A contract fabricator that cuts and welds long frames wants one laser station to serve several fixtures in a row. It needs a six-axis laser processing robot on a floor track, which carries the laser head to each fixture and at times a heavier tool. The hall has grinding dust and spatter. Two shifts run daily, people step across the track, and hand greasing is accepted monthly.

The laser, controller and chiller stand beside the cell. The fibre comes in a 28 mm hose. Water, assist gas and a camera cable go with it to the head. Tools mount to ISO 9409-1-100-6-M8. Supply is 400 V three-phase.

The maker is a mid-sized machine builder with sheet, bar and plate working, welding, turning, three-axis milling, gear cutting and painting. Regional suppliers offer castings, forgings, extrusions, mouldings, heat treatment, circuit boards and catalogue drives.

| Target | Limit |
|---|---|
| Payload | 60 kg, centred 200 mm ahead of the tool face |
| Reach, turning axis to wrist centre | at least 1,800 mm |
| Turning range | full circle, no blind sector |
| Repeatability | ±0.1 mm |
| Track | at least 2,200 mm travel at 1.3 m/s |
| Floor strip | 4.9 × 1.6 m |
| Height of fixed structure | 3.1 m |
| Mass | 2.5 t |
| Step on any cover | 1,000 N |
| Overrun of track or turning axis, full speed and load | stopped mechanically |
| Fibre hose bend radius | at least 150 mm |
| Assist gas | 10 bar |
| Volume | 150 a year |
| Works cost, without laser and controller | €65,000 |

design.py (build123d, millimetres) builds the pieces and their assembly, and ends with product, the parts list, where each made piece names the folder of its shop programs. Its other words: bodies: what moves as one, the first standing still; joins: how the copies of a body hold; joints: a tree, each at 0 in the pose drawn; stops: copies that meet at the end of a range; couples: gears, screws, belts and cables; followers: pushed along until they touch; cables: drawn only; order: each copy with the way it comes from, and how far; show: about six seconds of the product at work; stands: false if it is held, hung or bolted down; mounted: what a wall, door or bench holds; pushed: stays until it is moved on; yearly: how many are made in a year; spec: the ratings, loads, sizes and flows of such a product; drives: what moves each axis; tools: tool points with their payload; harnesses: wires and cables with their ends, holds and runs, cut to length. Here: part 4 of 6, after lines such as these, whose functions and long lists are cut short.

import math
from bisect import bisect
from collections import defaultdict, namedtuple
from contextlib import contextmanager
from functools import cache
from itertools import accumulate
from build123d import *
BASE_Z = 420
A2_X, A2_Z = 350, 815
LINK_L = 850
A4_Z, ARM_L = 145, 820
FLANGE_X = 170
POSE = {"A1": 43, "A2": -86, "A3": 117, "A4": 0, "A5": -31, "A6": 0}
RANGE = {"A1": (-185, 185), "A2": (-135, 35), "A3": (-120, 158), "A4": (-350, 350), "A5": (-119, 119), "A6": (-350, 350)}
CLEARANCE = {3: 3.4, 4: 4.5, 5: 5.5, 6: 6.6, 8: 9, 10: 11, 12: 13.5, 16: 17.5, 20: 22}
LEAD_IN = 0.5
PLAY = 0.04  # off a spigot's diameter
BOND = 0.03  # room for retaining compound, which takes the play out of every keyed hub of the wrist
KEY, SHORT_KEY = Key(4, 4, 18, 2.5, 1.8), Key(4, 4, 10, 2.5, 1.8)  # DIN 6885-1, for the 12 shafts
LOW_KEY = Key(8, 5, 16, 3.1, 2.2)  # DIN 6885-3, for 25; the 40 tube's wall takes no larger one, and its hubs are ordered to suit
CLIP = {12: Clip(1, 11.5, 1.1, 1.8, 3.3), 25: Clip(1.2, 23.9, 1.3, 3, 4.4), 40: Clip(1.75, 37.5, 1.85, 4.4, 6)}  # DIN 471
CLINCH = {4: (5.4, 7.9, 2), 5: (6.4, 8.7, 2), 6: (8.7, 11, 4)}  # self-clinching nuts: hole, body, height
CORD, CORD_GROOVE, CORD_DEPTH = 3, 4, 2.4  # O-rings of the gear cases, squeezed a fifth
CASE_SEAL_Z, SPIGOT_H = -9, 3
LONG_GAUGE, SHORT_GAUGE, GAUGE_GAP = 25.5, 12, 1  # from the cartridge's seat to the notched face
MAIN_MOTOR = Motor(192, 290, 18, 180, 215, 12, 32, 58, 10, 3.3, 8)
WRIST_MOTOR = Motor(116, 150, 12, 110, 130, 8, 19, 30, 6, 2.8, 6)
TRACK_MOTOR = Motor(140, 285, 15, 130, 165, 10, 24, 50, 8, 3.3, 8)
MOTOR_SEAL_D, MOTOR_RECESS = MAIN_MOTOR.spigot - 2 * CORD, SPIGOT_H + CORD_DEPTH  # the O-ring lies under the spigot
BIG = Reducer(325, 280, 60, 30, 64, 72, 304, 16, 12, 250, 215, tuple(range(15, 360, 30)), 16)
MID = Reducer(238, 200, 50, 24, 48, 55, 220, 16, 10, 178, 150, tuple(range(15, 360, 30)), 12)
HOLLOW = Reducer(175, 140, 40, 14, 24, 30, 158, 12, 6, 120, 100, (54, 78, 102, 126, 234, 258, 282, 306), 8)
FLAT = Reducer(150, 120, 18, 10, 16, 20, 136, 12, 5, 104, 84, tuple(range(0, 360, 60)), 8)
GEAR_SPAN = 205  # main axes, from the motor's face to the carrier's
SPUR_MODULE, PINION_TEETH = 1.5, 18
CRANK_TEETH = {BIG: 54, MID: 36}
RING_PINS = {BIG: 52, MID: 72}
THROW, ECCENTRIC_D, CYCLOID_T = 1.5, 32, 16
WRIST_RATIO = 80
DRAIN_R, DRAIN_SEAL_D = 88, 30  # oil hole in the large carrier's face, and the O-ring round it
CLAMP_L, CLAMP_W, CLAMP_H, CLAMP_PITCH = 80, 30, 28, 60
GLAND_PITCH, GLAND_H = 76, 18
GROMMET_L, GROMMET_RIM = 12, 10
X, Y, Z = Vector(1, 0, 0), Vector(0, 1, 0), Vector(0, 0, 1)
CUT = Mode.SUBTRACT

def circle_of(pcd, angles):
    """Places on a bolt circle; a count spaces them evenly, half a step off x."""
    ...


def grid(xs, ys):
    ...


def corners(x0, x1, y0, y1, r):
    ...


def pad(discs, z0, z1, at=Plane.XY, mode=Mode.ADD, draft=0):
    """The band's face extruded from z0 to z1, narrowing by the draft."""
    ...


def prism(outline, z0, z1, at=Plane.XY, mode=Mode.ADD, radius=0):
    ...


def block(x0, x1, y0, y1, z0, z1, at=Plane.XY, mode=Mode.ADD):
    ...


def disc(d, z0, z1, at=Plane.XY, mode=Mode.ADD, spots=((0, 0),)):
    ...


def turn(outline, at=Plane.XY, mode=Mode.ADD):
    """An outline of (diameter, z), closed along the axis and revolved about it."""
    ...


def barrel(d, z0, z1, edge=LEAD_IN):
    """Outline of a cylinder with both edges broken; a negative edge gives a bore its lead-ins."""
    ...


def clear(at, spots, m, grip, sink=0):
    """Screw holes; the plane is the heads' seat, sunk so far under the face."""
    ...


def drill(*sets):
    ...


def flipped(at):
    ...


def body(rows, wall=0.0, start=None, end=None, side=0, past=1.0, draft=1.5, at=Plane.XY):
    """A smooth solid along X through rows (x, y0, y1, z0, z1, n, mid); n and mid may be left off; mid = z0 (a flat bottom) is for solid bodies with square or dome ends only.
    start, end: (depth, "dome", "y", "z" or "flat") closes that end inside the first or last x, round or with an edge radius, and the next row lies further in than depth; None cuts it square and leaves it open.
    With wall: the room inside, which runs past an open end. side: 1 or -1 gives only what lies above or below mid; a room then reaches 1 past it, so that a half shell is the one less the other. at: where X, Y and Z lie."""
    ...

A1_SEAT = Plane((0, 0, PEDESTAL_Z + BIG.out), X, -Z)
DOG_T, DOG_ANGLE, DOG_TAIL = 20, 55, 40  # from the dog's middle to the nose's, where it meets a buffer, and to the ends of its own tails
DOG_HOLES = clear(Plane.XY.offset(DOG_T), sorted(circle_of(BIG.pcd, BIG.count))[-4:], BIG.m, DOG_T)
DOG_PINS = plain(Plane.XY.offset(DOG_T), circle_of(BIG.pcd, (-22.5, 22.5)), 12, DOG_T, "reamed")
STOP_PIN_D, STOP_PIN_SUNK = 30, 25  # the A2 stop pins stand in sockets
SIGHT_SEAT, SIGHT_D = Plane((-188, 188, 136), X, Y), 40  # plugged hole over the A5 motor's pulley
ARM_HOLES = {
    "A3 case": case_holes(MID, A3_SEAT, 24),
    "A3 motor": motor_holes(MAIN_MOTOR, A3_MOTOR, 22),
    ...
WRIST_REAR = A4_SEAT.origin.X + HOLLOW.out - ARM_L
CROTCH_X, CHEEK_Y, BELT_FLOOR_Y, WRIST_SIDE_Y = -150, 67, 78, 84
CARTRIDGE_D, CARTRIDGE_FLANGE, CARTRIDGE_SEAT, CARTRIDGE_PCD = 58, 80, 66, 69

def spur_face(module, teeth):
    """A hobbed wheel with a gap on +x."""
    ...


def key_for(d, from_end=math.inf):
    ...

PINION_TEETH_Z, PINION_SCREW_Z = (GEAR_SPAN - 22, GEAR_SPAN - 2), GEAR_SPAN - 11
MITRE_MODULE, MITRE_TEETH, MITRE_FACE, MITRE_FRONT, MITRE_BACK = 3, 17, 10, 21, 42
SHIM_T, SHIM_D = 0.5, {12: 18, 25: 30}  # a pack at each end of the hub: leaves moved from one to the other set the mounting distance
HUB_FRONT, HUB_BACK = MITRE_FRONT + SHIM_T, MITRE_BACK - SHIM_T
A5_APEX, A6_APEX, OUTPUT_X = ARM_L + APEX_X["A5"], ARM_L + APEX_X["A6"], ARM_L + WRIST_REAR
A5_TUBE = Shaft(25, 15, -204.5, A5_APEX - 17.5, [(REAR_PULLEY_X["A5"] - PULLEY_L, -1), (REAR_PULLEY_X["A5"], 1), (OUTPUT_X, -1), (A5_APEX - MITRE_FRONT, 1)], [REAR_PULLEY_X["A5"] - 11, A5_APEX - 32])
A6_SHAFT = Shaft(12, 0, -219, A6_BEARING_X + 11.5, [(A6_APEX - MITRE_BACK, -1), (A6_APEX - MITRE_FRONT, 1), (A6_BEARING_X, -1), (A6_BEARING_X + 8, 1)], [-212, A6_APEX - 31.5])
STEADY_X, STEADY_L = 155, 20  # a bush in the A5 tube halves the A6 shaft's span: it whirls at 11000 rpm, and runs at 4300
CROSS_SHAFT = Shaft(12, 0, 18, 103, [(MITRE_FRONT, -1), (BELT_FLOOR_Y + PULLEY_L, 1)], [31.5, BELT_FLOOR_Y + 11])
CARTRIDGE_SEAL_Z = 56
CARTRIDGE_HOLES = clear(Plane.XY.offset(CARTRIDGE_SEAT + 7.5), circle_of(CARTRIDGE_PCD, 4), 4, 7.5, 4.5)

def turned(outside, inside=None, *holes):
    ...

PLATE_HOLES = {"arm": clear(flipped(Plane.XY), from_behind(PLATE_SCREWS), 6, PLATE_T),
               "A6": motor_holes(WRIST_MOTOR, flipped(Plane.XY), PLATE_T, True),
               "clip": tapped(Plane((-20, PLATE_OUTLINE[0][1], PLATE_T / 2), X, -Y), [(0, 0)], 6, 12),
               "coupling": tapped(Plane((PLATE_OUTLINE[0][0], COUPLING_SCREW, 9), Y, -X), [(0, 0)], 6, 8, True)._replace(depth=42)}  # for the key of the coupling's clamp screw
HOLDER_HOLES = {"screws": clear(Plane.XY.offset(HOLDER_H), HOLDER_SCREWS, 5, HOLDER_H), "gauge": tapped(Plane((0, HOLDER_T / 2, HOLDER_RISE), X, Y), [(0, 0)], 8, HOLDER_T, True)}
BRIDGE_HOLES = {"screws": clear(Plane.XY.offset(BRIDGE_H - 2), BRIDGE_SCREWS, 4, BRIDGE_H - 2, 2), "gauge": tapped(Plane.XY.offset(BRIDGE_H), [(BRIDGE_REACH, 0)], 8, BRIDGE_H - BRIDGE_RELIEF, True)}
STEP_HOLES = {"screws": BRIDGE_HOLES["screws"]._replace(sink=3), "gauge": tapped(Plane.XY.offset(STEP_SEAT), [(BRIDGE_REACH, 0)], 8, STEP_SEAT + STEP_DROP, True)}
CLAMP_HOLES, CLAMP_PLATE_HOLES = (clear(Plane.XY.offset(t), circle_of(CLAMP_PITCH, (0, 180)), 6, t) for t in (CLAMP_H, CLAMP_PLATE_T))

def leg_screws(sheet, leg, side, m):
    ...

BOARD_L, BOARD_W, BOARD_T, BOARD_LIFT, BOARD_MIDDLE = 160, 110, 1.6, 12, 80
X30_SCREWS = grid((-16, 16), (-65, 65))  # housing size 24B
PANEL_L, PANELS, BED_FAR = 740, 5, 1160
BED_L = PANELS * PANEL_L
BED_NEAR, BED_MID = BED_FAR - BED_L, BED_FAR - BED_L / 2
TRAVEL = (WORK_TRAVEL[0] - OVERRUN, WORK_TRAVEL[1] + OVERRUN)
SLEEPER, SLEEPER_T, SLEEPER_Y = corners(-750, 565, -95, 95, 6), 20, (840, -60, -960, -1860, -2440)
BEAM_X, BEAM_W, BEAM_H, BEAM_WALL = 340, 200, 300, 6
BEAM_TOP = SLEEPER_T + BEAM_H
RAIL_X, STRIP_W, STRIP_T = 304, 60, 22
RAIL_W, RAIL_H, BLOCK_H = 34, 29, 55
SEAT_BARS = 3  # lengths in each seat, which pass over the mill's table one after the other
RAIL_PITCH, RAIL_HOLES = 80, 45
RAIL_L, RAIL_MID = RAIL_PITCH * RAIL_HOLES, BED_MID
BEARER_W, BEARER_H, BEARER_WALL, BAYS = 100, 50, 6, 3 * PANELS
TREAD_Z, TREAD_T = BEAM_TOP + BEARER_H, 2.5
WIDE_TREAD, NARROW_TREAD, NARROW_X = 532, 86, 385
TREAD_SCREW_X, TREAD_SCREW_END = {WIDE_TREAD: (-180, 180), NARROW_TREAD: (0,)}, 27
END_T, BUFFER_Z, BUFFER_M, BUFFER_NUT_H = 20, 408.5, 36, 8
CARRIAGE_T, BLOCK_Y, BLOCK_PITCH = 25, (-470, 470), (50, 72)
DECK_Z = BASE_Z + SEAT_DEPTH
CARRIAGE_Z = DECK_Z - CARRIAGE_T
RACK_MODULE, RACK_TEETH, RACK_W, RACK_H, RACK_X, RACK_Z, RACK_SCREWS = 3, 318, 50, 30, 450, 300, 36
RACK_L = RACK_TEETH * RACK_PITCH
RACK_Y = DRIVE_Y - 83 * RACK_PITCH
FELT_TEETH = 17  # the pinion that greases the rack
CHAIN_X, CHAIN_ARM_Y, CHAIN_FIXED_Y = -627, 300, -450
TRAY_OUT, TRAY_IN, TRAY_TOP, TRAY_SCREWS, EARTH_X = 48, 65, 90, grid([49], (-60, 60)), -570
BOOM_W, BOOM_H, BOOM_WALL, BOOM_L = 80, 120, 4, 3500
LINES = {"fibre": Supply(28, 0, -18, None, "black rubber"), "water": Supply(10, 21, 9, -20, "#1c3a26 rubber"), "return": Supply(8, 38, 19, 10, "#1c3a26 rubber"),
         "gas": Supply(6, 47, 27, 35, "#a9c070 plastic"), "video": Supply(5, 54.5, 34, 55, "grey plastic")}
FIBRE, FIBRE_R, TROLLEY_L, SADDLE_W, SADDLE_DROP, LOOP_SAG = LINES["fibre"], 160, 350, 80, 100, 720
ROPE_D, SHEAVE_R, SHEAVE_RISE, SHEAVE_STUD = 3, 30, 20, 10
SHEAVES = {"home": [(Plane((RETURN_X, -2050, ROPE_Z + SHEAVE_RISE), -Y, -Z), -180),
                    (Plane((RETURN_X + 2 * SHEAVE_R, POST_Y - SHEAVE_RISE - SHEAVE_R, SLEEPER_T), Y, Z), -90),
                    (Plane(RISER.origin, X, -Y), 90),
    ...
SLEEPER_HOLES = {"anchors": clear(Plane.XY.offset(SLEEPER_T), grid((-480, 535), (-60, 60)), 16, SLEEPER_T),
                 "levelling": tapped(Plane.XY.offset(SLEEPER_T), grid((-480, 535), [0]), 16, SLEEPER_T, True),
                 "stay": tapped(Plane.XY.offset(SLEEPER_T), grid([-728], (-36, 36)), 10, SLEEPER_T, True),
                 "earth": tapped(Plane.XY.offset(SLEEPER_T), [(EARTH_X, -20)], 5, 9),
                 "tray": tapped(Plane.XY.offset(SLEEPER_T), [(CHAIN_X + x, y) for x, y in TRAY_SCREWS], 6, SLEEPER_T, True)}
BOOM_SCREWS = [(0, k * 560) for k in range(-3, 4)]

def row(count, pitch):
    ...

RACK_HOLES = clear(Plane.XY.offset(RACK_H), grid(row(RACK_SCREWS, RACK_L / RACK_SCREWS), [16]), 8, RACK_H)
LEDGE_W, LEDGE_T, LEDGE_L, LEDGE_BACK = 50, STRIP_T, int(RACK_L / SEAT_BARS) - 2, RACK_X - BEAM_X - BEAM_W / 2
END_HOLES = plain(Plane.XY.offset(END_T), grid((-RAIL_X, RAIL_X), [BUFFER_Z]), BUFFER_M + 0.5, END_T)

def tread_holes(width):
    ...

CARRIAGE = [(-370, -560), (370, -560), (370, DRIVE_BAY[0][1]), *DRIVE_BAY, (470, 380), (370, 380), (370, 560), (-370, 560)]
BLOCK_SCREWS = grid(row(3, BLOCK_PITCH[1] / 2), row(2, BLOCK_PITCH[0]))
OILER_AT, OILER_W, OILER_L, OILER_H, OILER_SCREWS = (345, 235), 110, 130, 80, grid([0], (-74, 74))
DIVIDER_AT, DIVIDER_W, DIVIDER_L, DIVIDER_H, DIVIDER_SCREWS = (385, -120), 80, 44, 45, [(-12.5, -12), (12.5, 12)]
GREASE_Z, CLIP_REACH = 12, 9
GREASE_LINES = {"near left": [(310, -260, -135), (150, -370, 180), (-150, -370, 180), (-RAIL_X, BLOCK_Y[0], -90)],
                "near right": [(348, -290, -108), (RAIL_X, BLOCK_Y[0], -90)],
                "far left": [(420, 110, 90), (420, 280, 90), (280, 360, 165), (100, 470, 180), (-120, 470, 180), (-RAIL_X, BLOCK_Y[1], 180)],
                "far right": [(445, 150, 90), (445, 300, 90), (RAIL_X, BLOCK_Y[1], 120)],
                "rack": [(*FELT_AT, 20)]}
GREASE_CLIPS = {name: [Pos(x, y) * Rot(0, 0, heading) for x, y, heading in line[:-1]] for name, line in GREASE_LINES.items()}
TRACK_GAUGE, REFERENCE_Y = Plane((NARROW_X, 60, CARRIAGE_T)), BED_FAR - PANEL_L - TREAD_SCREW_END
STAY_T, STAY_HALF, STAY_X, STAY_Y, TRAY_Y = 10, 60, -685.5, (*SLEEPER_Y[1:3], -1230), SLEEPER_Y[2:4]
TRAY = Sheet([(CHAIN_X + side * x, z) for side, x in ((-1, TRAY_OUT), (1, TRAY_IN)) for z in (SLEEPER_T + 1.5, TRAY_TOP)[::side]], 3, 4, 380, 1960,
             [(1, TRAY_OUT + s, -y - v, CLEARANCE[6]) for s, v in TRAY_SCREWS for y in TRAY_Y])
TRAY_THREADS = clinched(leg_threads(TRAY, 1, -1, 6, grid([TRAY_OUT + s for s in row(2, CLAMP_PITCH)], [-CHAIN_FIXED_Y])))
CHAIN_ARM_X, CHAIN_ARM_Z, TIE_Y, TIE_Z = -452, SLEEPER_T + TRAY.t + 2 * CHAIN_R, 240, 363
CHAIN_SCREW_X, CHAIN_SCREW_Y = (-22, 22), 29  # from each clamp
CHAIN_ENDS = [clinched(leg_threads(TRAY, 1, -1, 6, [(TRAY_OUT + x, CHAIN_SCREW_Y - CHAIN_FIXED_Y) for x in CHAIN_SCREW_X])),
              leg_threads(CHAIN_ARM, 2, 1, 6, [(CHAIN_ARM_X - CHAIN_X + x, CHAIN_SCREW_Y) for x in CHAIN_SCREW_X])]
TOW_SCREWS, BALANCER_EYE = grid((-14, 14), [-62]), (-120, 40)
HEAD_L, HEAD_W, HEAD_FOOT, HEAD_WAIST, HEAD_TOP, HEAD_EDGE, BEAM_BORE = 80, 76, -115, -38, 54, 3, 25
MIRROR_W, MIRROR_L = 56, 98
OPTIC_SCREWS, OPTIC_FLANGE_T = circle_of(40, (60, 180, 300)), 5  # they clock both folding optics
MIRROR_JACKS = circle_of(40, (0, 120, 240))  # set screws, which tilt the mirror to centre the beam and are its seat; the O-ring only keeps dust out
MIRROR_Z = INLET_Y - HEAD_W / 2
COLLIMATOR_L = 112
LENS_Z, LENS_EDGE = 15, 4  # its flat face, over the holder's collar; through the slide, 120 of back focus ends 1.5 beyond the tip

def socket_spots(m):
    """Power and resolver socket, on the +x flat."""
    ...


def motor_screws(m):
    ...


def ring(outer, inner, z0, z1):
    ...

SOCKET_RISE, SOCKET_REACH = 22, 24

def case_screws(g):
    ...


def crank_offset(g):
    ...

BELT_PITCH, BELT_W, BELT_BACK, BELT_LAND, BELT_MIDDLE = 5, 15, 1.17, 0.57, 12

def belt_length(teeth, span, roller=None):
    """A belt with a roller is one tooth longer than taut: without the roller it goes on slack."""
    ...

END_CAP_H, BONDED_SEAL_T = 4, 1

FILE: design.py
def make_end_cap(d):
    return turned(barrel(d, 0, END_CAP_H, 0.3), [(d - 4, 0), (d - 4, 2.5)])


def make_steady_bush():
    return turned(barrel(A5_TUBE.bore - 2 * BOND, 0, STEADY_L, 0.3), barrel(A6_SHAFT.d + 0.08, 0, STEADY_L, -LEAD_IN))


def make_key(k):
    with BuildPart() as key:
        with BuildSketch():
            SlotOverall(k.length, k.w)
        extrude(amount=k.h)
    return key.part


HEADS = {3: (5.5, 2.5), 4: (7, 3), 5: (8.5, 4), 6: (10, 5), 8: (13, 6), 10: (16, 8), 12: (18, 10), 16: (24, 14), 20: (30, 17)}


def make_cap_screw(m, length):
    head, key = HEADS[m]
    with BuildPart() as screw:
        turn([(m, -length), (m, 0), (head, 0), (head, 0.9 * m), (0.88 * head, m)])
        with BuildSketch(Plane.XY.offset(m)):
            RegularPolygon(key / 2, 6, major_radius=False)
        extrude(amount=-0.55 * m, mode=CUT)
    return screw.part


def make_button_screw(length):
    with BuildPart() as screw:
        turn([(6, -length), (6, 0), (10.5, 0), (10.5, 0.5), (8.6, 2.1), (5, 3.3)])
        with BuildSketch(Plane.XY.offset(3.3)):
            RegularPolygon(2, 6, major_radius=False)
        extrude(amount=-2.1, mode=CUT)
    return screw.part


def hexagon(across, z0, z1, mode=Mode.ADD):
    with BuildSketch(Plane.XY.offset(z0)) as sketch:
        RegularPolygon(across / 2, 6, major_radius=False)
    extrude(sketch.sketch, z1 - z0, mode=mode)


def make_nut(m, across, height):
    with BuildPart() as nut:
        hexagon(across, 0, height)
        disc(m, 0, height, mode=CUT)
    return nut.part


LEVELLER_L = 50


def make_levelling_screw():
    with BuildPart() as screw:
        disc(16, -LEVELLER_L, 0)
        hexagon(24, 0, 10)
    return screw.part


def make_screw_plug(m, length):
    with BuildPart() as plug:
        turn(barrel(m, -length, 0))
        hexagon(m / 2, -length / 2, 0, CUT)
    return plug.part


def make_sight_plug():
    return turned([(SIGHT_D - 2, -9), (SIGHT_D + 0.4, -7), (SIGHT_D + 0.4, 0), (SIGHT_D + 8, 0), (SIGHT_D + 8, 3), (SIGHT_D + 4, 5)], [(SIGHT_D - 6, -9), (SIGHT_D - 6, 1)])


def make_clinch_nut(m):
    hole, d, height = CLINCH[m]
    return turned([(hole, -0.9), (hole, 0), (d, 0), (d, height)], [(m, -0.9), (m, height)])


LOCK_WASHER_T = 0.6


def make_lock_washer():
    return ring(10, 5.3, 0, LOCK_WASHER_T)

def make_standoff():
    with BuildPart() as standoff:
        with BuildSketch():
            RegularPolygon(2.75, 6, major_radius=False)
        extrude(amount=BOARD_LIFT)
        disc(3, -6, 0)
        disc(3, BOARD_LIFT - 6, BOARD_LIFT, mode=CUT)
    return standoff.part


def make_dowel(d, length):
    return turned(barrel(d, 0, length))


def make_buffer(d, height, m, stud_l):
    return turned([(m, -stud_l), (m, 0), (d, 0), (d, height - 3), (d - 6, height)])


def make_stop_pin():
    return turned([(16, -STOP_PIN_SUNK - 21), (16, -STOP_PIN_SUNK), *barrel(STOP_PIN_D - PLAY, -STOP_PIN_SUNK, 0)[:2], (STOP_PIN_D - PLAY, 0), (60, 0), (60, 31), (54, 34)])


def make_shock_absorber():
    tip = BED_FAR - CARRIAGE[-1][1] - TRAVEL[1]
    return turned(barrel(BUFFER_M, -125, 10, 1) + [(12, 10), (12, tip - 10)] + barrel(25, tip - 10, tip, 1))


RAIL_SCREWS = clear(Plane.XY.offset(RAIL_H - 12), grid(row(RAIL_HOLES, RAIL_PITCH), [0]), 8, RAIL_H - 12, 12)


def rail_section(play):
    w, waist = RAIL_W / 2 + play, 12.5 + play
    half = [(w, 0), (w, 13), (waist, 17), (waist, 20), (w, 23), (w, 27.5 + play), (w - 1.5, RAIL_H + play)]
    return half + [(-y, z) for y, z in half[::-1]]


def make_rail():
    with BuildPart() as rail:
        prism(rail_section(0), -RAIL_L / 2, RAIL_L / 2, Plane.YZ)
        drill(RAIL_SCREWS)
    return rail.part


def make_guide_block():
    with BuildPart() as guide:
        block(-53, 53, -35, 35, 7.5, BLOCK_H)
        block(-69, 69, -34, 34, 7.5, BLOCK_H - 2.5)
        prism(rail_section(0.1), -70, 70, Plane.YZ, CUT)
        disc(8, BLOCK_H - 12, BLOCK_H, mode=CUT, spots=BLOCK_SCREWS)
        disc(3, RAIL_H, BLOCK_H, mode=CUT)  # grease port
    return guide.part


CHAIN_W, CHAIN_BAND, CHAIN_BAR, CHAIN_PITCH, CHAIN_BEND_Y = 76, 9, 4, 66, -792
CHAIN_RUNS = [(CHAIN_FIXED_Y, SLEEPER_T + TRAY.t + CLAMP_H), (CHAIN_ARM_Y, CHAIN_ARM_Z + CLAMP_H)]
CHAIN_BEND_Z = sum(z for _, z in CHAIN_RUNS) / 2


def make_energy_chain(y, z):
    """One run, from its clamp to the middle of the bend."""
    with BuildLine() as middle:
        Line((y - CLAMP_W / 2 - 2, z), (CHAIN_BEND_Y, z))
        TangentArc((CHAIN_BEND_Y, z), (CHAIN_BEND_Y - abs(CHAIN_BEND_Z - z), CHAIN_BEND_Z + math.copysign(0.5, z - CHAIN_BEND_Z)), tangent=(-1, 0))
    path = middle.wire()
    links = round(path.length / CHAIN_PITCH)
    stations = [Location(path @ (s := (k + 0.5) / links), math.degrees(math.atan2((path % s).Y, (path % s).X))) for k in range(1, links)]
    with BuildPart() as chain:
        with BuildSketch(*(Plane.YZ.offset(x) for x in (-CHAIN_W / 2, CHAIN_W / 2 - CHAIN_BAND))):
            trace(path, 2 * CLAMP_H)
            with Locations(*stations):
                Circle(8, mode=CUT)
        extrude(amount=CHAIN_BAND, dir=X)
        with BuildSketch(Plane.YZ):
            with Locations(*stations), GridLocations(0, 2 * CLAMP_H - CHAIN_BAR - 2, 1, 2):
                Rectangle(20, CHAIN_BAR)
        extrude(amount=CHAIN_W / 2 - 1, both=True)
        end = Plane((0, y - CHAIN_SCREW_Y, z - CLAMP_H + CHAIN_BAR))
        block(-CHAIN_W / 2, CHAIN_W / 2, -12, 12, -CHAIN_BAR, 0, end)
        drill(clear(end, grid(CHAIN_SCREW_X, [0]), 6, CHAIN_BAR))
    return chain.part


OILER_HOLES = clear(Plane.XY.offset(6), OILER_SCREWS, 6, 6)
OILER_OUTLET, OILER_NECK = Plane((OILER_W / 2, -35, 45), Y, X), Plane((28, 38, OILER_H))
DIVIDER_HOLES = clear(Plane.XY.offset(DIVIDER_H - 9), DIVIDER_SCREWS, 5, DIVIDER_H - 9, 9)
DIVIDER_OUTLETS = [Plane((x, side * DIVIDER_L / 2, GREASE_Z), X, Y * side) for side, xs in ((-1, (-25, 0)), (1, (-25, 0, 25))) for x in xs]
DIVIDER_INLET, DIVIDER_NIPPLE, UNION_L = Plane((25, 0, DIVIDER_H), -Y, Z), Plane((-25, 0, DIVIDER_H)), 18


def make_lubricator():
    with BuildPart() as oiler:
        prism([(-OILER_L / 2, 0), (OILER_L / 2, 0), (OILER_L / 2, OILER_H), (-10, OILER_H), (-OILER_L / 2, OILER_H - 18)], -OILER_W / 2, OILER_W / 2, Plane.YZ)
        fillet(oiler.edges().filter_by_position(Axis.Z, 1, OILER_H), 7)
        pad(corners(-36, 36, 22, 46, 6), OILER_L / 2 - 6, OILER_L / 2, Plane.XZ, CUT)
        pad([(*spot, 10) for spot in OILER_SCREWS], 0, 6)
        turn([(8, 0), (8, -9), (4, -9), (4, -20)], OILER_OUTLET, CUT)
        disc(16, -12, 0, OILER_NECK, CUT)
        drill(OILER_HOLES)
    return oiler.part


def make_lubricator_panel():
    with BuildPart() as panel:
        pad(corners(-36, 36, 22, 46, 6), OILER_L / 2 - 6, OILER_L / 2 - 2, Plane.XZ)
        disc(10, OILER_L / 2 - 2, OILER_L / 2, Plane.XZ, spots=grid((12, 26), [34]))
    return panel.part


def make_grease_cartridge():
    return turned([(16, -10), (16, 0), (30, 0), (30, 6), (40, 12), (40, 66), (34, 70)], [(8, -10), (8, 8), (36, 14), (36, 64)])


def make_grease_distributor():
    with BuildPart() as divider:
        block(-DIVIDER_W / 2, DIVIDER_W / 2, -DIVIDER_L / 2, DIVIDER_L / 2, 0, DIVIDER_H)
        chamfer(divider.edges(), 1.5)
        for mouth in (*DIVIDER_OUTLETS, DIVIDER_INLET, DIVIDER_NIPPLE):
            turn([(8, 0), (8, -9), (3, -9), (3, -DIVIDER_L / 2 if mouth in DIVIDER_OUTLETS else GREASE_Z - DIVIDER_H)], mouth, CUT)
        disc(6, -30, 30, Plane.YZ, CUT, [(0, GREASE_Z)])
        drill(DIVIDER_HOLES)
    return divider.part


def make_grease_union():
    with BuildPart() as union:
        turn([(8, -7), (8, 0), (11, 0), (11, UNION_L - 4), (7, UNION_L - 4), (7, UNION_L - 2), (10, UNION_L - 2), (10, UNION_L)])
        hexagon(13, 0, 7)
        disc(2.5, -7, UNION_L, mode=CUT)
    return union.part


def make_grease_nipple():  # DIN 71412 A
    with BuildPart() as nipple:
        turn([(8, -5.5), (8, 0), (7, 3), (4.5, 6), (6.5, 8), (6.5, 9), (4.5, 11)])
        hexagon(9, 0, 3)
    return nipple.part


GREASE_REACH, FELT_Z, FELT_W = 14, RACK_Z + 2 - CARRIAGE_Z, 26
CLIP_HOLES = clear(Plane.XY.offset(2), [(0, CLIP_REACH)], 4, 2)


def make_grease_elbow():
    mouth = Plane((0, 0, GREASE_Z), Y, -X)
    with BuildPart() as elbow:
        turn([(8, -7), (8, 0)] + barrel(11, 0, GREASE_Z + 6))
        hexagon(12, 0, 5)
        disc(9, 0, GREASE_REACH, mouth)
        disc(3, -7, GREASE_Z + 2, mode=CUT)
        disc(2.5, 0, GREASE_REACH, mouth, CUT)
    return elbow.part


def make_line_clip():
    with BuildPart() as clip:
        prism([(-4, 0), (CLIP_REACH + 5, 0), (CLIP_REACH + 5, 2), (4, 2), (4, GREASE_Z + 4), (-4, GREASE_Z + 4)], -5, 5, Plane.YZ)
        disc(4, -5, 5, Plane.YZ, CUT, [(0, GREASE_Z)])
        drill(CLIP_HOLES)
    return clip.part


def make_felt_axle():
    with BuildPart() as axle:
        turn([(20, FELT_Z - 3), (20, FELT_Z - 0.1), (12, FELT_Z - 0.1), (12, FELT_Z + FELT_W + 0.1), (20, FELT_Z + FELT_W + 0.1), (20, 0), (8, 0), (8, 12)])
        hexagon(22, -12, 0)
        disc(3, FELT_Z + FELT_W / 2 - 2, 12, mode=CUT)
        disc(2, -7, 7, Plane.YZ, CUT, [(0, FELT_Z + FELT_W / 2)])
    return axle.part


def make_felt_pinion():
    with BuildPart() as pinion:
        extrude(Plane.XY.offset(FELT_Z) * spur_face(RACK_MODULE, FELT_TEETH), FELT_W, dir=Z)
        disc(12.1, FELT_Z, 0, mode=CUT)
    return pinion.part


GLAND_HOLES = clear(Plane.XY.offset(6), circle_of(GLAND_PITCH, (0, 180)), 6, 6)


def make_gland_half(d):
    with BuildPart() as gland:
        pad([(GLAND_PITCH / 2, 0, 8), (0, 0, 31), (-GLAND_PITCH / 2, 0, 8), (0, 0, 31)], 0, 6)
        turn(barrel(58, 4, GLAND_H, 2))
        turn(barrel(d, 0, GLAND_H, -2), mode=CUT)
        drill(GLAND_HOLES)
        split(bisect_by=Plane.YZ)
    return gland.part


def make_grommet(hole, bore):
    return turned([(hole - 2, -GROMMET_L), (hole + 0.4, 2 - GROMMET_L), (hole + 0.4, 0), (hole + GROMMET_RIM, 0), (hole + GROMMET_RIM, 3), (hole + 4, 6)], barrel(bore, -GROMMET_L, 6, -3))


P_CLIP_T = 2
P_CLIP_HOLES = clear(Plane.XY.offset(P_CLIP_T), [(0, 0)], 6, P_CLIP_T)
# The post's hole, the cables' heading, the post's length, the clip's bore
P_CLIPS = {"front clip": (ARM_HOLES["front clip"], 8, 50, 22), "middle clip": (ARM_HOLES["middle clip"], 153, 80, 22), "rear clip": (ARM_HOLES["rear clip"], -50, 50, 22), "A6 clip": (PLATE_HOLES["clip"], 180, 20, 14)}


def p_clip_eye(bore):
    return bore / 2 + 11, bore / 2 + P_CLIP_T


def make_p_clip(bore):
    with BuildPart() as clip:
        disc(bore + 2 * P_CLIP_T + 0.4, -7.5, 7.5, Plane.YZ, spots=[p_clip_eye(bore)])
        pad(corners(-7.5, 7.5, -7.5, p_clip_eye(bore)[0], 3), 0, P_CLIP_T)
        disc(bore, -7.5, 7.5, Plane.YZ, CUT, [p_clip_eye(bore)])
        drill(P_CLIP_HOLES)
    return clip.part


def make_clip_post(length):
    with BuildPart() as post:
        hexagon(13, 0, length)
        disc(6, -10, 0)
        disc(6, length - 12, length, mode=CUT)
    return post.part


X30_HOLES = clear(Plane.XY.offset(5), X30_SCREWS, 4, 5)


def make_motor_connector():
    with BuildPart() as housing:
        pad(corners(-22, 22, -70, 70, 4), 0, 5)
        pad(corners(-21.5, 21.5, -60, 60, 4), 5, 28)
        block(-17, 17, -55, 55, -12, 0)
        drill(X30_HOLES)
    return housing.part


def make_data_socket():
    return turned([(20, -14), (20, 0), (28, 0), (28, 4), (21, 4), (21, 22)])


def make_gauge_cartridge(reach):
    top = 26 if reach == LONG_GAUGE else 15
    with BuildPart() as gauge:
        turn([(1, GAUGE_GAP - reach), (3, GAUGE_GAP - reach + 1), (3, -9), (8, -9), (8, 0), (14, 0), (14, top / 2), (18, top / 2), (18, top - 2), (16, top)])
        with BuildSketch():
            RegularPolygon(8.5, 6, major_radius=False)
        extrude(amount=6)
    return gauge.part


def make_oil_plug():
    with BuildPart() as plug:
        turn([(12, -12), (12, 0), (17, 0), (17, 3)])
        with BuildSketch(Plane.XY.offset(3)):
            RegularPolygon(3, 6, major_radius=False)
        extrude(amount=-7, mode=CUT)
    return plug.part


FESTOON_SCREWS = clear(flipped(Plane.XY.offset(-2.5)), BOOM_SCREWS, 6, 2.5)
TOW_FRONT, TOW_BACK, LEAD_FRONT, END_SADDLE_GAP = 115, 40, 45, 60
BALANCER_D, BALANCER_W, BALANCER_DROP, STRAP_T = 76, 38, 100, 3
HANGER_D, HANGER_L = 48, 96
HANGER_COLLAR, BUNDLE_D = Plane((12, 20, -160), z_dir=(-0.3, -0.5, -0.8)), FIBRE.d + 2 * LINES["water"].d


def make_festoon_rail():
    with BuildPart() as rail:
        with BuildSketch(Plane.XZ):
            with Locations((0, -20)):
                RectangleRounded(40, 40, 4)
                RectangleRounded(35, 35, 1.5, mode=CUT)
            with Locations((0, -40)):
                Rectangle(14, 10, mode=CUT)
        extrude(amount=BOOM_L / 2 - 10, both=True)
        for x, y in BOOM_SCREWS:
            pad([(x, y + by, FESTOON_SCREWS.d / 2) for by in (-2, 2)], -FESTOON_SCREWS.depth, 0, mode=CUT)
    return rail.part


def wheels(*axles):
    for y in axles:
        turn(barrel(34.8, -17.4, -8, 1) + [(8, -8), (8, 8)] + barrel(34.8, 8, 17.4, 1), Plane((0, y, -20), Y, X))


def saddle(back, front=-TROLLEY_L / 2):
    """A web with a buffer in front, the saddle under it as far back as given, and the bar that clamps the lines on its crest."""
    r = FIBRE_R - FIBRE.d / 2
    with BuildSketch(Plane.YZ) as shell:
        with Locations((0, -SADDLE_DROP - r)):
            Circle(r)
            Circle(r - 2, mode=CUT)
        with Locations((back, -SADDLE_DROP)):
            Rectangle(TROLLEY_L, r - 20, align=Align.MAX, mode=Mode.INTERSECT)
    extrude(shell.sketch, SADDLE_W / 2, both=True)
    prism([(front + 10, -12), (front + 10, -56), (-15, -SADDLE_DROP), (15, -SADDLE_DROP), (back, -56), (back, -12)], -3, 3, Plane.YZ)
    disc(14, front, front + 10, Plane.ZX, spots=[(-49, 0)])
    block(-SADDLE_W / 2, SADDLE_W / 2, -15, 15, -SADDLE_DROP - 1.5, FIBRE.d + 5 - SADDLE_DROP)
    for supply in LINES.values():
        block(supply.saddle - supply.d / 2, supply.saddle + supply.d / 2, -15, 15, -SADDLE_DROP - 0.2, supply.d - SADDLE_DROP, mode=CUT)


def make_trolley(front):
    with BuildPart() as trolley:
        saddle(TROLLEY_L / 2 - 10, -front)
        disc(14, TROLLEY_L / 2 - 10, TROLLEY_L / 2, Plane.ZX, spots=[(-49, 0)])
        wheels(30 - front, TROLLEY_L / 2 - 30)
    return trolley.part


def make_towing_trolley():
    with BuildPart() as trolley:
        prism([(-TOW_FRONT, -12), (-TOW_FRONT, -44), (0, -44), (0, -56), (TOW_BACK - 10, -56), (TOW_BACK - 10, -12)], -3, 3, Plane.YZ)
        disc(14, TOW_BACK - 10, TOW_BACK, Plane.ZX, spots=[(-49, 0)])
        wheels(22 - TOW_FRONT, TOW_BACK - 30)
        block(-25, 25, -75, -45, -10, 0, Plane.XZ)
        disc(6, -10, 0, Plane.XZ, CUT, TOW_SCREWS)
    return trolley.part


def make_end_saddle():
    with BuildPart() as end:
        saddle(20)
        for y in (0, 35 - TROLLEY_L / 2):
            block(-15, 15, y - 10, y + 10, -37.5, -27)
            block(-18, 18, y - 10, y + 10, -48, -40)
    return end.part


def make_rail_stop():
    with BuildPart() as stop:
        block(-15, 15, -10, 10, -37.5, -12)
        block(-6, 6, -10, 10, -40, -37.5)
        block(-18, 18, -10, 10, -48, -40)
    return stop.part


def make_balancer():
    """It hangs from the eye of its strap."""
    with BuildPart() as balancer:
        turn(barrel(BALANCER_D, -BALANCER_W / 2, BALANCER_W / 2, 7), Plane((0, 0, -BALANCER_DROP), Y, X))
        pad([(0, 0, 9), (0, 26 - BALANCER_DROP, 12)], -STRAP_T, 0, Plane.XZ)
        turn([(10, -BALANCER_D / 2 - 8), (18, 4 - BALANCER_D / 2)], Plane.XY.offset(-BALANCER_DROP))
        disc(CLEARANCE[6], -STRAP_T, 0, Plane.XZ, CUT)
    return balancer.part


def make_hose_hanger():
    with BuildPart() as hanger:
        with BuildSketch(Plane.XZ):
            with BuildLine():
                ends = Polyline((9, HANGER_L / 2), (0, HANGER_L / 2), (0, -HANGER_L / 2), (9, -HANGER_L / 2))
                ThreePointArc(ends @ 1, (HANGER_D / 2, 0), ends @ 0)
            make_face()
        revolve(axis=Axis.Z)
        turn(barrel(10, HANGER_L / 2 - 2, HANGER_L / 2 + 12, 1))
    return hanger.part


def make_hose_collar():
    with BuildPart() as collar:
        disc(12, HANGER_COLLAR.origin.Z + 10, -HANGER_L / 2)
        turn(barrel(BUNDLE_D + 10, -18, 18, 2), HANGER_COLLAR)
        turn(barrel(BUNDLE_D, -18, 18, -2), HANGER_COLLAR, CUT)
    return collar.part


SHEAVE_RIM, SHEAVE_W, TERMINAL_THREAD, TERMINAL_L = SHEAVE_R + 4, 12, (-30, 15), 55


def make_sheave_stud():
    """With the keeper, which shuts the groove on +x."""
    low, high = (SHEAVE_RISE + side * (SHEAVE_W / 2 + 0.1) for side in (-1, 1))
    with BuildPart() as axle:
        turn([(8, -SHEAVE_STUD), (8, 0), (16, 0), (16, low), (10, low), (10, high), (16, high), (16, high + 3)])
        hexagon(17, 0, 7)
        pad([(0, 0, 11), (SHEAVE_RIM + 4, 0, 5)], 7, 10)
        disc(6, 10, high, spots=[(SHEAVE_RIM + 4, 0)])
    return axle.part


def make_sheave():
    half = [(2 * SHEAVE_RIM, SHEAVE_W / 2), (2 * SHEAVE_RIM, 4), (2 * SHEAVE_R - ROPE_D, ROPE_D / 2)]
    return turned([(d, -z) for d, z in half] + half[::-1], [(10.1, -SHEAVE_W / 2), (10.1, SHEAVE_W / 2)])


def make_rope_terminal():
    tail, neck = TERMINAL_THREAD
    with BuildPart() as terminal:
        turn([(5, tail), (6, tail + 0.5), (6, neck), (6.5, neck), (6.5, TERMINAL_L - 3), (4.5, TERMINAL_L)])
        hexagon(8, neck, neck + 7)
    return terminal.part


def make_camera():
    return turned([(30, -18), (30, -11), (32, -11), (32, 0), (38, 0), (38, 38), (34, 40), (34, 132), (30, 136)], [(22, -18), (22, -8)])


# The cooling water passes the collimator, then the mirror
COLLIMATOR_OUTLET, MIRROR_PORTS = Plane((7, 26, 50), -Z, Y), [Plane((0, y, OPTIC_FLANGE_T)) for y in (7, -7)]


def make_collimator():
    with BuildPart() as collimator:
        add(turned([(24, -10), (24, 0), (52, 0), (54, 2), (54, 70), (60, 72), (60, COLLIMATOR_L - 4), (52, COLLIMATOR_L)], [(18, -10), (18, 4)]))
        disc(12, -8, 0, COLLIMATOR_OUTLET)
        turn([(6, -7), (6, 0), (12, 0), (12, 2)], COLLIMATOR_OUTLET, CUT)
    return collimator.part


ELBOW_REACH, ELBOW_RISE, WATER_RISE = 18, 23, 15


def make_elbow(m, hose, rise):
    with BuildPart() as elbow:
        turn([(m, -5), (m, 0), (m + 4, 0), (m + 4, 8)] + barrel(hose + 5, 8, rise + hose / 2 + 3))
        disc(hose + 4, 0, ELBOW_REACH, Plane((0, 0, rise), Y, X))
        disc(m - 2, -5, rise + 1, mode=CUT)
        disc(hose - 2, 0, ELBOW_REACH, Plane((0, 0, rise), Y, X), CUT)
    return elbow.part


OPTIC_HOLES = clear(Plane.XY.offset(OPTIC_FLANGE_T), OPTIC_SCREWS, 3, OPTIC_FLANGE_T)
SPLITTER_T = 1.5


def slant(depth):
    """The face of a folding optic so far under its flange; it looks toward +x and away from the flange."""
    return Plane((0, 0, -depth), z_dir=(-1, 0, 1))


def optic_plug(d, face):
    with BuildPart() as plug:
        turn([(d, face.origin.Z - 11), (d, 0)] + barrel(50, 0, OPTIC_FLANGE_T))
        split(bisect_by=face)
        drill(OPTIC_HOLES)
    return plug.part


def make_mirror():
    with BuildPart() as folding:
        add(optic_plug(BEAM_BORE - 1, slant(MIRROR_L + CORD_DEPTH - MIRROR_Z)))
        disc(3, 0, OPTIC_FLANGE_T, mode=CUT, spots=MIRROR_JACKS)
        disc(19, -14, -10, mode=CUT)  # water room
        for mouth in MIRROR_PORTS:
            turn([(4, -16), (4, -7), (6, -7), (6, 0)], mouth, CUT)
    return folding.part


def make_splitter_mount():
    with BuildPart() as mount:
        add(optic_plug(BEAM_BORE - 0.1, slant(HEAD_W / 2).offset(SPLITTER_T)))
        disc(12, -20, 20, Plane.YZ, CUT, [(0, -HEAD_W / 2)])  # the camera looks through here
    return mount.part


def make_beam_splitter():
    with BuildPart() as plate:
        add(optic_plug(BEAM_BORE - 1, slant(HEAD_W / 2)))
        split(bisect_by=slant(HEAD_W / 2).offset(SPLITTER_T), keep=Keep.BOTTOM)
    return plate.part


def make_lens():
    with BuildPart() as lens:
        with BuildSketch(Plane.XZ):
            with BuildLine():
                Polyline((0, 7), (0, 0), (25, 0), (25, LENS_EDGE), (22, LENS_EDGE))
                TangentArc((0, 7), (22, LENS_EDGE), tangent=(1, 0))
            make_face()
        revolve(axis=Axis.Z)
    return lens.part


# ---------------------------------------------------------------- putting together

AT, BODIES, AXES = defaultdict(list), defaultdict(list), {}
JOINS, JOINTS, COUPLES, DRIVES, ORDER = [], [], [], [], []
BENCHES = [ORDER]
FLIP, QUARTER, HALF_TURN = Rot(180, 0, 0), Rot(0, 0, 90), Rot(0, 0, 180)


class Site:
    """A frame on a body. Pieces come to it down its z axis, or up it if their travel is negative."""

    def __init__(self, body, frame=Location()):
        self.body, self.frame = body, frame

    def at(self, *moves):
        frame = self.frame
        for move in moves:
            frame = frame * (move.location if isinstance(move, Plane) else move)
        return Site(self.body, frame)

    def up(self, z):
        return self.at(Pos(0, 0, z))

    def each(self, holes):
        return [self.at(holes.at, Pos(*spot)) for spot in holes.spots]

    def point(self, x=0, y=0, z=0):
        return [round(c, 4) for c in (self.frame * Pos(x, y, z)).position]

    def way(self, x=0, y=0, z=1):
        return [round(c, 7) for c in ((self.frame * Pos(x, y, z)).position - self.frame.position).normalized()]

    def place(self, piece, **joins):
        AT[piece].append(self.frame)
        copy = last(piece)
        BODIES[self.body].append(copy)
        JOINS.extend([copy, other, how] for how, others in joins.items() for other in ([others] if isinstance(others, str) else others))
        return copy

    def put(self, copies, travel, **more):
        BENCHES[-1].append({"put": copies, "from": self.way(z=travel), "travel": abs(travel), **more})
        return copies

    def fit(self, piece, travel, **joins):
        return self.put([self.place(piece, **joins)], travel)[0]

    def lead(self, copy, *moves):
        """Along several straight moves, given from its place outward."""
        BENCHES[-1].append({"put": [copy], "path": [[round(a - b, 4) for a, b in zip(self.point(*move), self.point())] for move in moves]})
        return copy

    def screws(self, holes, length=None, travel=0):
        """Cap screws of that length; without one, M6 button screws."""
        piece = f"Screw M{holes.m}x{length}" if length else "Button screw"
        return self.at(holes.at).put([site.place(piece) for site in self.each(holes)], travel or (length or 10) + 2)

    def plugs(self, holes, piece, travel):
        return self.at(holes.at).put([site.place(piece) for site in self.each(holes)], travel)

    def nuts(self, holes, sheet):
        """Self-clinching nuts, pressed in from behind."""
        self.at(holes.at).put([site.up(-holes.depth).at(FLIP).place(f"Clinch nut M{holes.m}", press=sheet) for site in self.each(holes)], -3)

    @contextmanager
    def group(self, name, travel):
        BENCHES.append([])
        yield
        steps = BENCHES.pop()
        BENCHES[-1].append({"group": name, "steps": steps})
        self.put([f"@{name}"], travel)

    def joint(self, name, body=None, axis=(0, 0, 1), kind="hinge", **more):
        AXES[name] = self.way(*axis)
        JOINTS.append({"name": name, "type": kind, "on": self.body, "moves": body or name, "at": self.point(), "axis": AXES[name], **more})
        return Site(body or name, self.frame)

    def axis(self, name, body, axis):
        return self.joint(name, body, axis, range=[end - POSE[name] for end in RANGE[name]]).at(Rot(*(c * POSE[name] for c in axis)))


def last(piece):
    return f"{piece}-{len(AT[piece])}"


def couple(follows, drive, ratio, between, **more):
    """The ratio holds for axes that point the same way."""
    sense = round(Vector(AXES[follows]).dot(Vector(AXES[drive]))) or 1
    COUPLES.append({"follows": follows, "drive": drive, "ratio": ratio * sense, "between": between, **more})


BED = Site("bed")
SLIDE = BED.at(Pos(0, 0, BASE_Z)).joint("track", "carriage", (0, 1, 0), "slide", range=list(TRAVEL)).up(-BASE_Z)
BASE = SLIDE.at(Pos(0, 0, BASE_Z), Rot(0, 0, -90))
COLUMN = BASE.up(A1_SEAT.origin.Z).axis("A1", "column", (0, 0, -1)).up(-A1_SEAT.origin.Z)
LINK = COLUMN.at(Pos(A2_X, 0, A2_Z), Rot(0, 90, 0)).axis("A2", "link arm", (0, 1, 0))
ARM = LINK.at(Pos(0, 0, LINK_L), Rot(0, -90, 0)).axis("A3", "forearm", (0, 1, 0))
WRIST = ARM.at(Pos(OUTPUT_X, 0, A4_Z)).axis("A4", "wrist", (-1, 0, 0)).at(Pos(-WRIST_REAR, 0, 0))
SWING = WRIST.axis("A5", "swing", (0, 1, 0))
TOOL = SWING.at(Pos(FLANGE_X, 0, 0)).axis("A6", "flange", (-1, 0, 0))

# Rated and peak at the joint, the lesser of what the drive's current gives and what the reducer bears; speed
RATINGS = {"track": (2700, 5900, 1500), "A1": (2400, 7300, 128), "A2": (3120, 7300, 102), "A3": (1560, 3900, 128), "A4": (260, 540, 260), "A5": (185, 390, 245), "A6": (185, 390, 322)}
MOTORS = {"Main": MAIN_MOTOR, "Wrist": WRIST_MOTOR, "Track": TRACK_MOTOR}
REDUCERS = {"Large": BIG, "Medium": MID, "Hollow": HOLLOW, "Flat": FLAT}
SOCKETS, CLAMPS, GLANDS, EARTHS, GREASE = {}, {}, {}, {}, {}


def servomotor(axis, size, case, rotor, mouths, **more):
    """The motor as sold, with both sockets swivelled by the angles of their mouths from its shaft."""
    parts = [case.place(f"{size} motor {part}") for part in ("case", "stator", "brake", "resolver")] + [rotor.place(f"{size} motor rotor")]
    for use, plug, spot, mouth in zip(("power", "resolver"), ("M17" if size == "Wrist" else "M23", "M17"), socket_spots(MOTORS[size]), mouths):
        socket = case.at(Plane(spot, Z, X), Rot(0, 0, mouth))
        parts.append(socket.place(f"{size} motor {use} socket"))
        SOCKETS[axis, use] = {"on": parts[-1], "by": plug, "at": socket.point(SOCKET_REACH, 0, SOCKET_RISE), "out": socket.way(1, 0, 0)}
    case.put(parts, 10)
    DRIVES.append({"joint": axis, "by": [parts[1], parts[4]], **dict(zip(("rated", "peak", "speed"), RATINGS[axis])), "brake": True, **more})


def sealed(axis, gear, case, parts, travel):
    """A reducer goes into its bore with the O-ring in its groove."""
    with case.group(f"{axis} reducer", gear.depth + travel):
        case.put(parts, 10)
        BENCHES[-1].append({"put": [case.up(CASE_SEAL_Z).place(f"O-ring {gear.body - 5}x{CORD}")], "in_place": "opened"})
    return parts


def cycloidal(axis, size, case, carrier):
    """The reducer, bolted into the casting that carries its motor."""
    gear = REDUCERS[size]
    parts = [case.place(f"{size} reducer case"), carrier.place(f"{size} reducer carrier")]
    cranks = [carrier.at(Pos(side * crank_offset(gear), 0, 0)).joint(f"{axis} crank {k}") for k, side in enumerate((1, -1), 1)]
    discs = [cranks[0].at(Pos(side * THROW, 0, side * (CYCLOID_T + 1) / 2)).joint(f"{axis} disc {k}").at(Pos(-crank_offset(gear), 0, 0)) for k, side in enumerate((1, -1), 1)]
    parts += [site.place(f"{size} reducer {part}") for part, sites in (("crank", cranks), ("disc", discs)) for site in sites]
    sealed(axis, gear, case, parts, 80)
    screws = case_screws(gear)
    if axis == "A1":
        case.put([site.up(gear.flange - 2 * DOG_T).place("Dowel 12", press=parts[0]) for site in case.each(DOG_PINS)], 60)
        case.up(gear.flange).fit("Stop dog", 50)
        case.up(gear.flange).screws(DOG_HOLES, gear.flange + DOG_T + 20)
        screws = screws._replace(spots=[spot for spot in screws.spots if spot not in DOG_HOLES.spots])
    case.screws(screws, gear.flange + 20 + (gear == MID))
    couple(discs[0].body, axis, RING_PINS[gear] * (1 if axis == "A2" else -1), [parts[4], parts[axis == "A2"]], unit=True)
    couple(cranks[0].body, discs[0].body, -1, [parts[2], parts[4]], unit=True)
    couple(discs[1].body, cranks[0].body, -1, [parts[5], parts[2]], unit=True)
    return parts[2:4]


def main_drive(axis, size, carrier, cranks, face, mouth, screw, travel):
    gear = REDUCERS[size]
    rotor = Site(face.body, carrier.frame).up(gear.out - GEAR_SPAN).joint(f"{axis} rotor")
    face.up(SPIGOT_H + CORD_DEPTH / 2).fit(f"O-ring {MOTOR_SEAL_D}x{CORD}", -GEAR_SPAN - travel)
    with face.group(f"{axis} motor", -GEAR_SPAN - travel):
        servomotor(axis, "Main", face, rotor, (mouth, mouth))
        pinion = rotor.fit("Input pinion", 60)
        rotor.up(PINION_SCREW_Z).fit("Screw M8x150", 165)
    face.screws(motor_screws(MAIN_MOTOR), screw, MAIN_MOTOR.length + screw)
    ratio = -CRANK_TEETH[gear] / PINION_TEETH - 1 / RING_PINS[gear]
    couple(rotor.body, f"{axis} crank 1", ratio, [pinion, cranks[0]])
    couple(f"{axis} crank 2", rotor.body, 1 / ratio, [cranks[1], pinion])


def strain_wave(axis, size, case, carrier, inlet, screw):
    gear = REDUCERS[size]
    parts = sealed(axis, gear, case, [site.place(f"{size} reducer {part}") for site, part in ((case, "case"), (carrier, "carrier"), (inlet, "input"))], 30)
    case.screws(case_screws(gear), screw)
    couple(inlet.body, axis, -WRIST_RATIO if axis != "A5" else WRIST_RATIO + 1, [parts[2], parts[axis != "A5"]], unit=True)


def open_clamp(site, piece):
    return site.up(CLAMP_H).at(FLIP).fit(piece, -10)


def close_clamp(name, site, piece):
    site = site.up(CLAMP_H)
    CLAMPS[name] = {"by": site.fit(piece, 10), "at": site.point(), "along": site.way(0, 1, 0)}
    site.up(CLAMP_H).fit("Clamp plate", 10)
    site.up(CLAMP_H).screws(CLAMP_PLATE_HOLES, 70)


def clamp(name, site):
    open_clamp(site, "Clamp half")
    close_clamp(name, site, "Clamp half")


def gland(name, site, piece):
    """Its halves close round the harness, whose plugs pass the hole when they are off."""
    halves = [half.lead(half.place(piece), (0, 0, 6), (22, 0, 0)) for half in (site, site.at(HALF_TURN))]
    GLANDS[name] = {"by": halves[1], "at": site.point(z=GLAND_H / 2), "along": site.way()}
    site.screws(GLAND_HOLES, 16)


def gauge(site, mount, cartridge):
    holes, screw = {"Gauge holder": (HOLDER_HOLES, 45), "Gauge bridge": (BRIDGE_HOLES, 20), "Stepped bridge": (STEP_HOLES, 20)}[mount]
    site.fit(mount, 20)
    site.screws(holes["screws"], screw)
    site.plugs(holes["gauge"], cartridge, LONG_GAUGE)


def drain_seal(site):
    site.up(CORD / 2 - CORD_DEPTH).fit(f"O-ring {DRAIN_SEAL_D}x{CORD}", 10)


def earth(name, site, holes, out):
    """A stud of its own, with the lug between lock washer and head."""
    stud = site.each(holes)[0]
    stud.fit("Lock washer", 10)
    lug = stud.up(LOCK_WASHER_T)
    EARTHS[f"{name} earth"] = {"on": lug.up(1).fit("Screw M5x8", 10), "by": "ring M5", "at": lug.point(), "out": lug.way(*out), "row": lug.way()}


def bearing(size, shaft, travel, housing, inner=(), outer=()):
    """On the shaft's site; inner and outer name what each ring is pressed onto."""
    # On the ground h6 shafts the inner ring is a push fit against a circlip or hub
    return shaft.put([shaft.place(f"Bearing {size} inner", press=inner), Site(housing.body, shaft.frame).place(f"Bearing {size} outer", press=outer)], travel)


KEYS = {KEY: "Key", SHORT_KEY: "Short key", LOW_KEY: "Low key"}


def key(shaft, d, z, along=0, start=-math.inf):
    k = key_for(d, z - start)
    shaft.lead(shaft.at(Plane((d / 2 - k.sunk, 0, z), Z, X)).place(KEYS[k]), (k.sunk + 1, 0, 0), *[(0, 0, along)] * bool(along))


def circlip(shaft, copy, d, face, side):
    shaft.up(face - CLIP[d].t * (side < 0)).fit(f"Circlip {d}", 8 * side, snap=copy)


def shims(apex, d, hub_end, travel):
    """At one end of a mitre gear's hub, on the gear's own site."""
    apex.up(hub_end - SHIM_T * (hub_end == HUB_FRONT)).fit(f"Shim pack {d}", travel)

def belt(sizes, angle, site, follower, driver, between):
    """Round the pulley on this site and the one that lies a span away at that angle."""
    copy = site.at(Pos(0, 0, BELT_MIDDLE), Rot(0, 0, angle)).place(f"Belt {belt_length(*sizes)}")
    BENCHES[-1].append({"put": [copy], "in_place": "wound"})  # an endless belt, laid slack round its pulleys and then tensioned
    COUPLES.append({"follows": follower, "drive": driver, "between": between, "belt": copy})


def cartridge(shaft, housing):
    """A cross shaft with its mitre gear, in two bearings."""
    with housing.group(shaft.body, 90):
        body = housing.fit("Bearing cartridge", 10)
        BENCHES[-1].append({"put": [housing.up(CARTRIDGE_SEAT + CASE_SEAL_Z).place(f"O-ring {CARTRIDGE_D - 5}x{CORD}")], "in_place": "opened"})
        housing.up(CARTRIDGE_SEAL_Z + 7).at(FLIP).fit("Shaft seal 12x24", -25, press=body)
        inner, _ = bearing("6001", shaft.up(MITRE_BACK), -10, housing, outer=body)
        copy = shaft.fit("Cross shaft", 70, press=inner)
        bearing("6001", shaft.up(BELT_FLOOR_Y - 8), 40, housing, copy, body)  # by a sleeve on both rings, with the shaft's end on the anvil
        shims(shaft, CROSS_SHAFT.d, HUB_BACK, -30)
        for z in CROSS_SHAFT.keys:
            key(shaft, CROSS_SHAFT.d, z)
        gear = shaft.fit("Mitre gear", -30, glue=copy)
        shims(shaft, CROSS_SHAFT.d, HUB_FRONT, -10)
        circlip(shaft, copy, CROSS_SHAFT.d, *CROSS_SHAFT.clips[0])
    housing.screws(CARTRIDGE_HOLES, 16)
    return copy, gear


def build_bed():
    sleepers = BED.put([BED.at(Pos(0, y, 0)).place("Sleeper") for y in SLEEPER_Y], 30)
    beams = BED.put([BED.at(Pos(x, BED_MID, SLEEPER_T)).place("Bed beam", weld=sleepers) for x in (-BEAM_X, BEAM_X)], 30)
    BED.at(Plane(SHEAVES["home"][0][0].origin, -X, -Z)).fit("Sheave lug", -BEAM_H, weld=beams[0])
    BED.lead(BED.at(Pos(0, STAY_Y[-1], 0)).place("Outrigger", weld=beams[0]), (-BEAM_W - 10, 0, 0))
    ends = [BED.at(Plane((0, BED_NEAR - END_T, 0), -X, Y)), BED.at(Plane((0, BED_FAR + END_T, 0), X, -Y))]
    for end in ends:
        end.fit("End plate", -20, weld=beams)
    joints = [BED_FAR - k * BED_L / BAYS + 2 * TREAD_SCREW_END * ((k == BAYS) - (k == 0)) for k in range(BAYS + 1)]
    BED.put([BED.at(Pos(0, y, BEAM_TOP), QUARTER).place("Cross bearer", weld=beams) for y in joints], 30)
    for side, beam in zip((-1, 1), beams):
        BED.put([BED.at(Pos(side * NARROW_X, y, BEAM_TOP), QUARTER).place("Side bearer", weld=beam) for y in joints], 30)
        BED.put([BED.at(Pos(side * RAIL_X, RAIL_MID + y, BEAM_TOP), QUARTER).place("Rail strip", weld=beam) for y in row(SEAT_BARS, RAIL_L / SEAT_BARS)], 60)
    BED.put([BED.at(Pos(BEAM_X + BEAM_W / 2, RACK_Y + y, RACK_Z - LEDGE_T), Rot(0, 0, -90)).place("Rack ledge", weld=beams[1]) for y in row(SEAT_BARS, RACK_L / SEAT_BARS)], 50)
    feet = [site for y in SLEEPER_Y for site in BED.at(Pos(0, y, 0)).each(SLEEPER_HOLES["levelling"])]
    BED.put([foot.place("Nut M16") for foot in feet], 20)
    BED.put([foot.up(LEVELLER_L - SLEEPER_T).place("Levelling screw") for foot in feet], LEVELLER_L)
    for x in (-RAIL_X, RAIL_X):
        rail = BED.at(Pos(x, RAIL_MID, BEAM_TOP + STRIP_T), QUARTER)
        blocks = [SLIDE.at(Pos(x, y, BEAM_TOP + STRIP_T), QUARTER).place("Guide block") for y in BLOCK_Y]
        BED.put([rail.place("Rail"), *blocks], 40)
        covered = [spot for spot in RAIL_SCREWS.spots if min(abs(spot[0] + RAIL_MID - y) for y in BLOCK_Y) < RAIL_PITCH]
        rail.screws(RAIL_SCREWS._replace(spots=[spot for spot in RAIL_SCREWS.spots if spot not in covered]), 35)
        rail.screws(RAIL_SCREWS._replace(spots=covered), 35)
        ORDER[-1]["aside"] = {guide: [0, -2 * RAIL_PITCH, 0] for guide in blocks}
    for end in ends:
        end.plugs(END_HOLES, "Track buffer", -100)
        end.up(-END_T - BUFFER_NUT_H).plugs(END_HOLES, "Buffer nut", -110)
        end.plugs(END_HOLES, "Buffer nut", 75)
    rack = BED.at(Pos(RACK_X, RACK_Y, RACK_Z), Rot(0, 0, -90))
    rack.fit("Rack", 40)
    rack.screws(RACK_HOLES, 45)
    for piece, width, xs in (("Wide tread", WIDE_TREAD, [0]), ("Narrow tread", NARROW_TREAD, (-NARROW_X, NARROW_X))):
        panels = [BED.at(Pos(x, BED_MID + y, TREAD_Z)) for x, y in grid(xs, row(PANELS, PANEL_L))]
        BED.put([panel.place(piece) for panel in panels], 100)
        BED.put([site.place("Reference pin" if site.point()[:2] == [NARROW_X, REFERENCE_Y] else "Button screw") for panel in panels for site in panel.each(tread_holes(width))], 12)
    tray = BED.at(ACROSS)
    with BED.group("cable tray", 80):
        sheet = tray.fit("Cable tray", 10)
        for holes in (TRAY_THREADS, CHAIN_ENDS[0]):
            tray.nuts(holes, sheet)
    tray.screws(leg_screws(TRAY, 1, -1, 6))
    clamp("tray", tray.at(TRAY_THREADS.at, Pos(TRAY_OUT, CHAIN_FIXED_Y)))
    earth("bed", BED.at(Pos(0, SLEEPER_Y[1], 0)), SLEEPER_HOLES["earth"], (0, -1, 0))


def union_end(site):
    return {"on": site.fit("Grease union", 10), "by": "fitting", "at": site.point(z=UNION_L), "out": site.way()}


def elbow_end(site):
    return {"on": site.fit("Grease elbow", 12), "by": "fitting", "at": site.point(-GREASE_REACH, 0, GREASE_Z), "out": site.way(-1, 0, 0)}


def build_grease_lines():
    top = SLIDE.up(DECK_Z)
    DIVIDER.fit("Grease distributor", 20)
    DIVIDER.screws(DIVIDER_HOLES, 45)
    DIVIDER.at(DIVIDER_NIPPLE).fit("Grease nipple", 10)
    for (name, (*_, (x, y, heading))), outlet in zip(GREASE_LINES.items(), DIVIDER_OUTLETS):
        GREASE[name] = {"ends": {"union": union_end(DIVIDER.at(outlet)), "elbow": elbow_end(top.at(Pos(x, y), Rot(0, 0, heading)))}, "holds": {}}
        for k, clip in enumerate(map(top.at, GREASE_CLIPS[name]), 1):
            GREASE[name]["holds"][f"clip {k}"] = {"by": clip.fit("Line clip", 10), "at": clip.point(z=GREASE_Z), "along": clip.way(1, 0, 0)}
            clip.screws(CLIP_HOLES, 8)
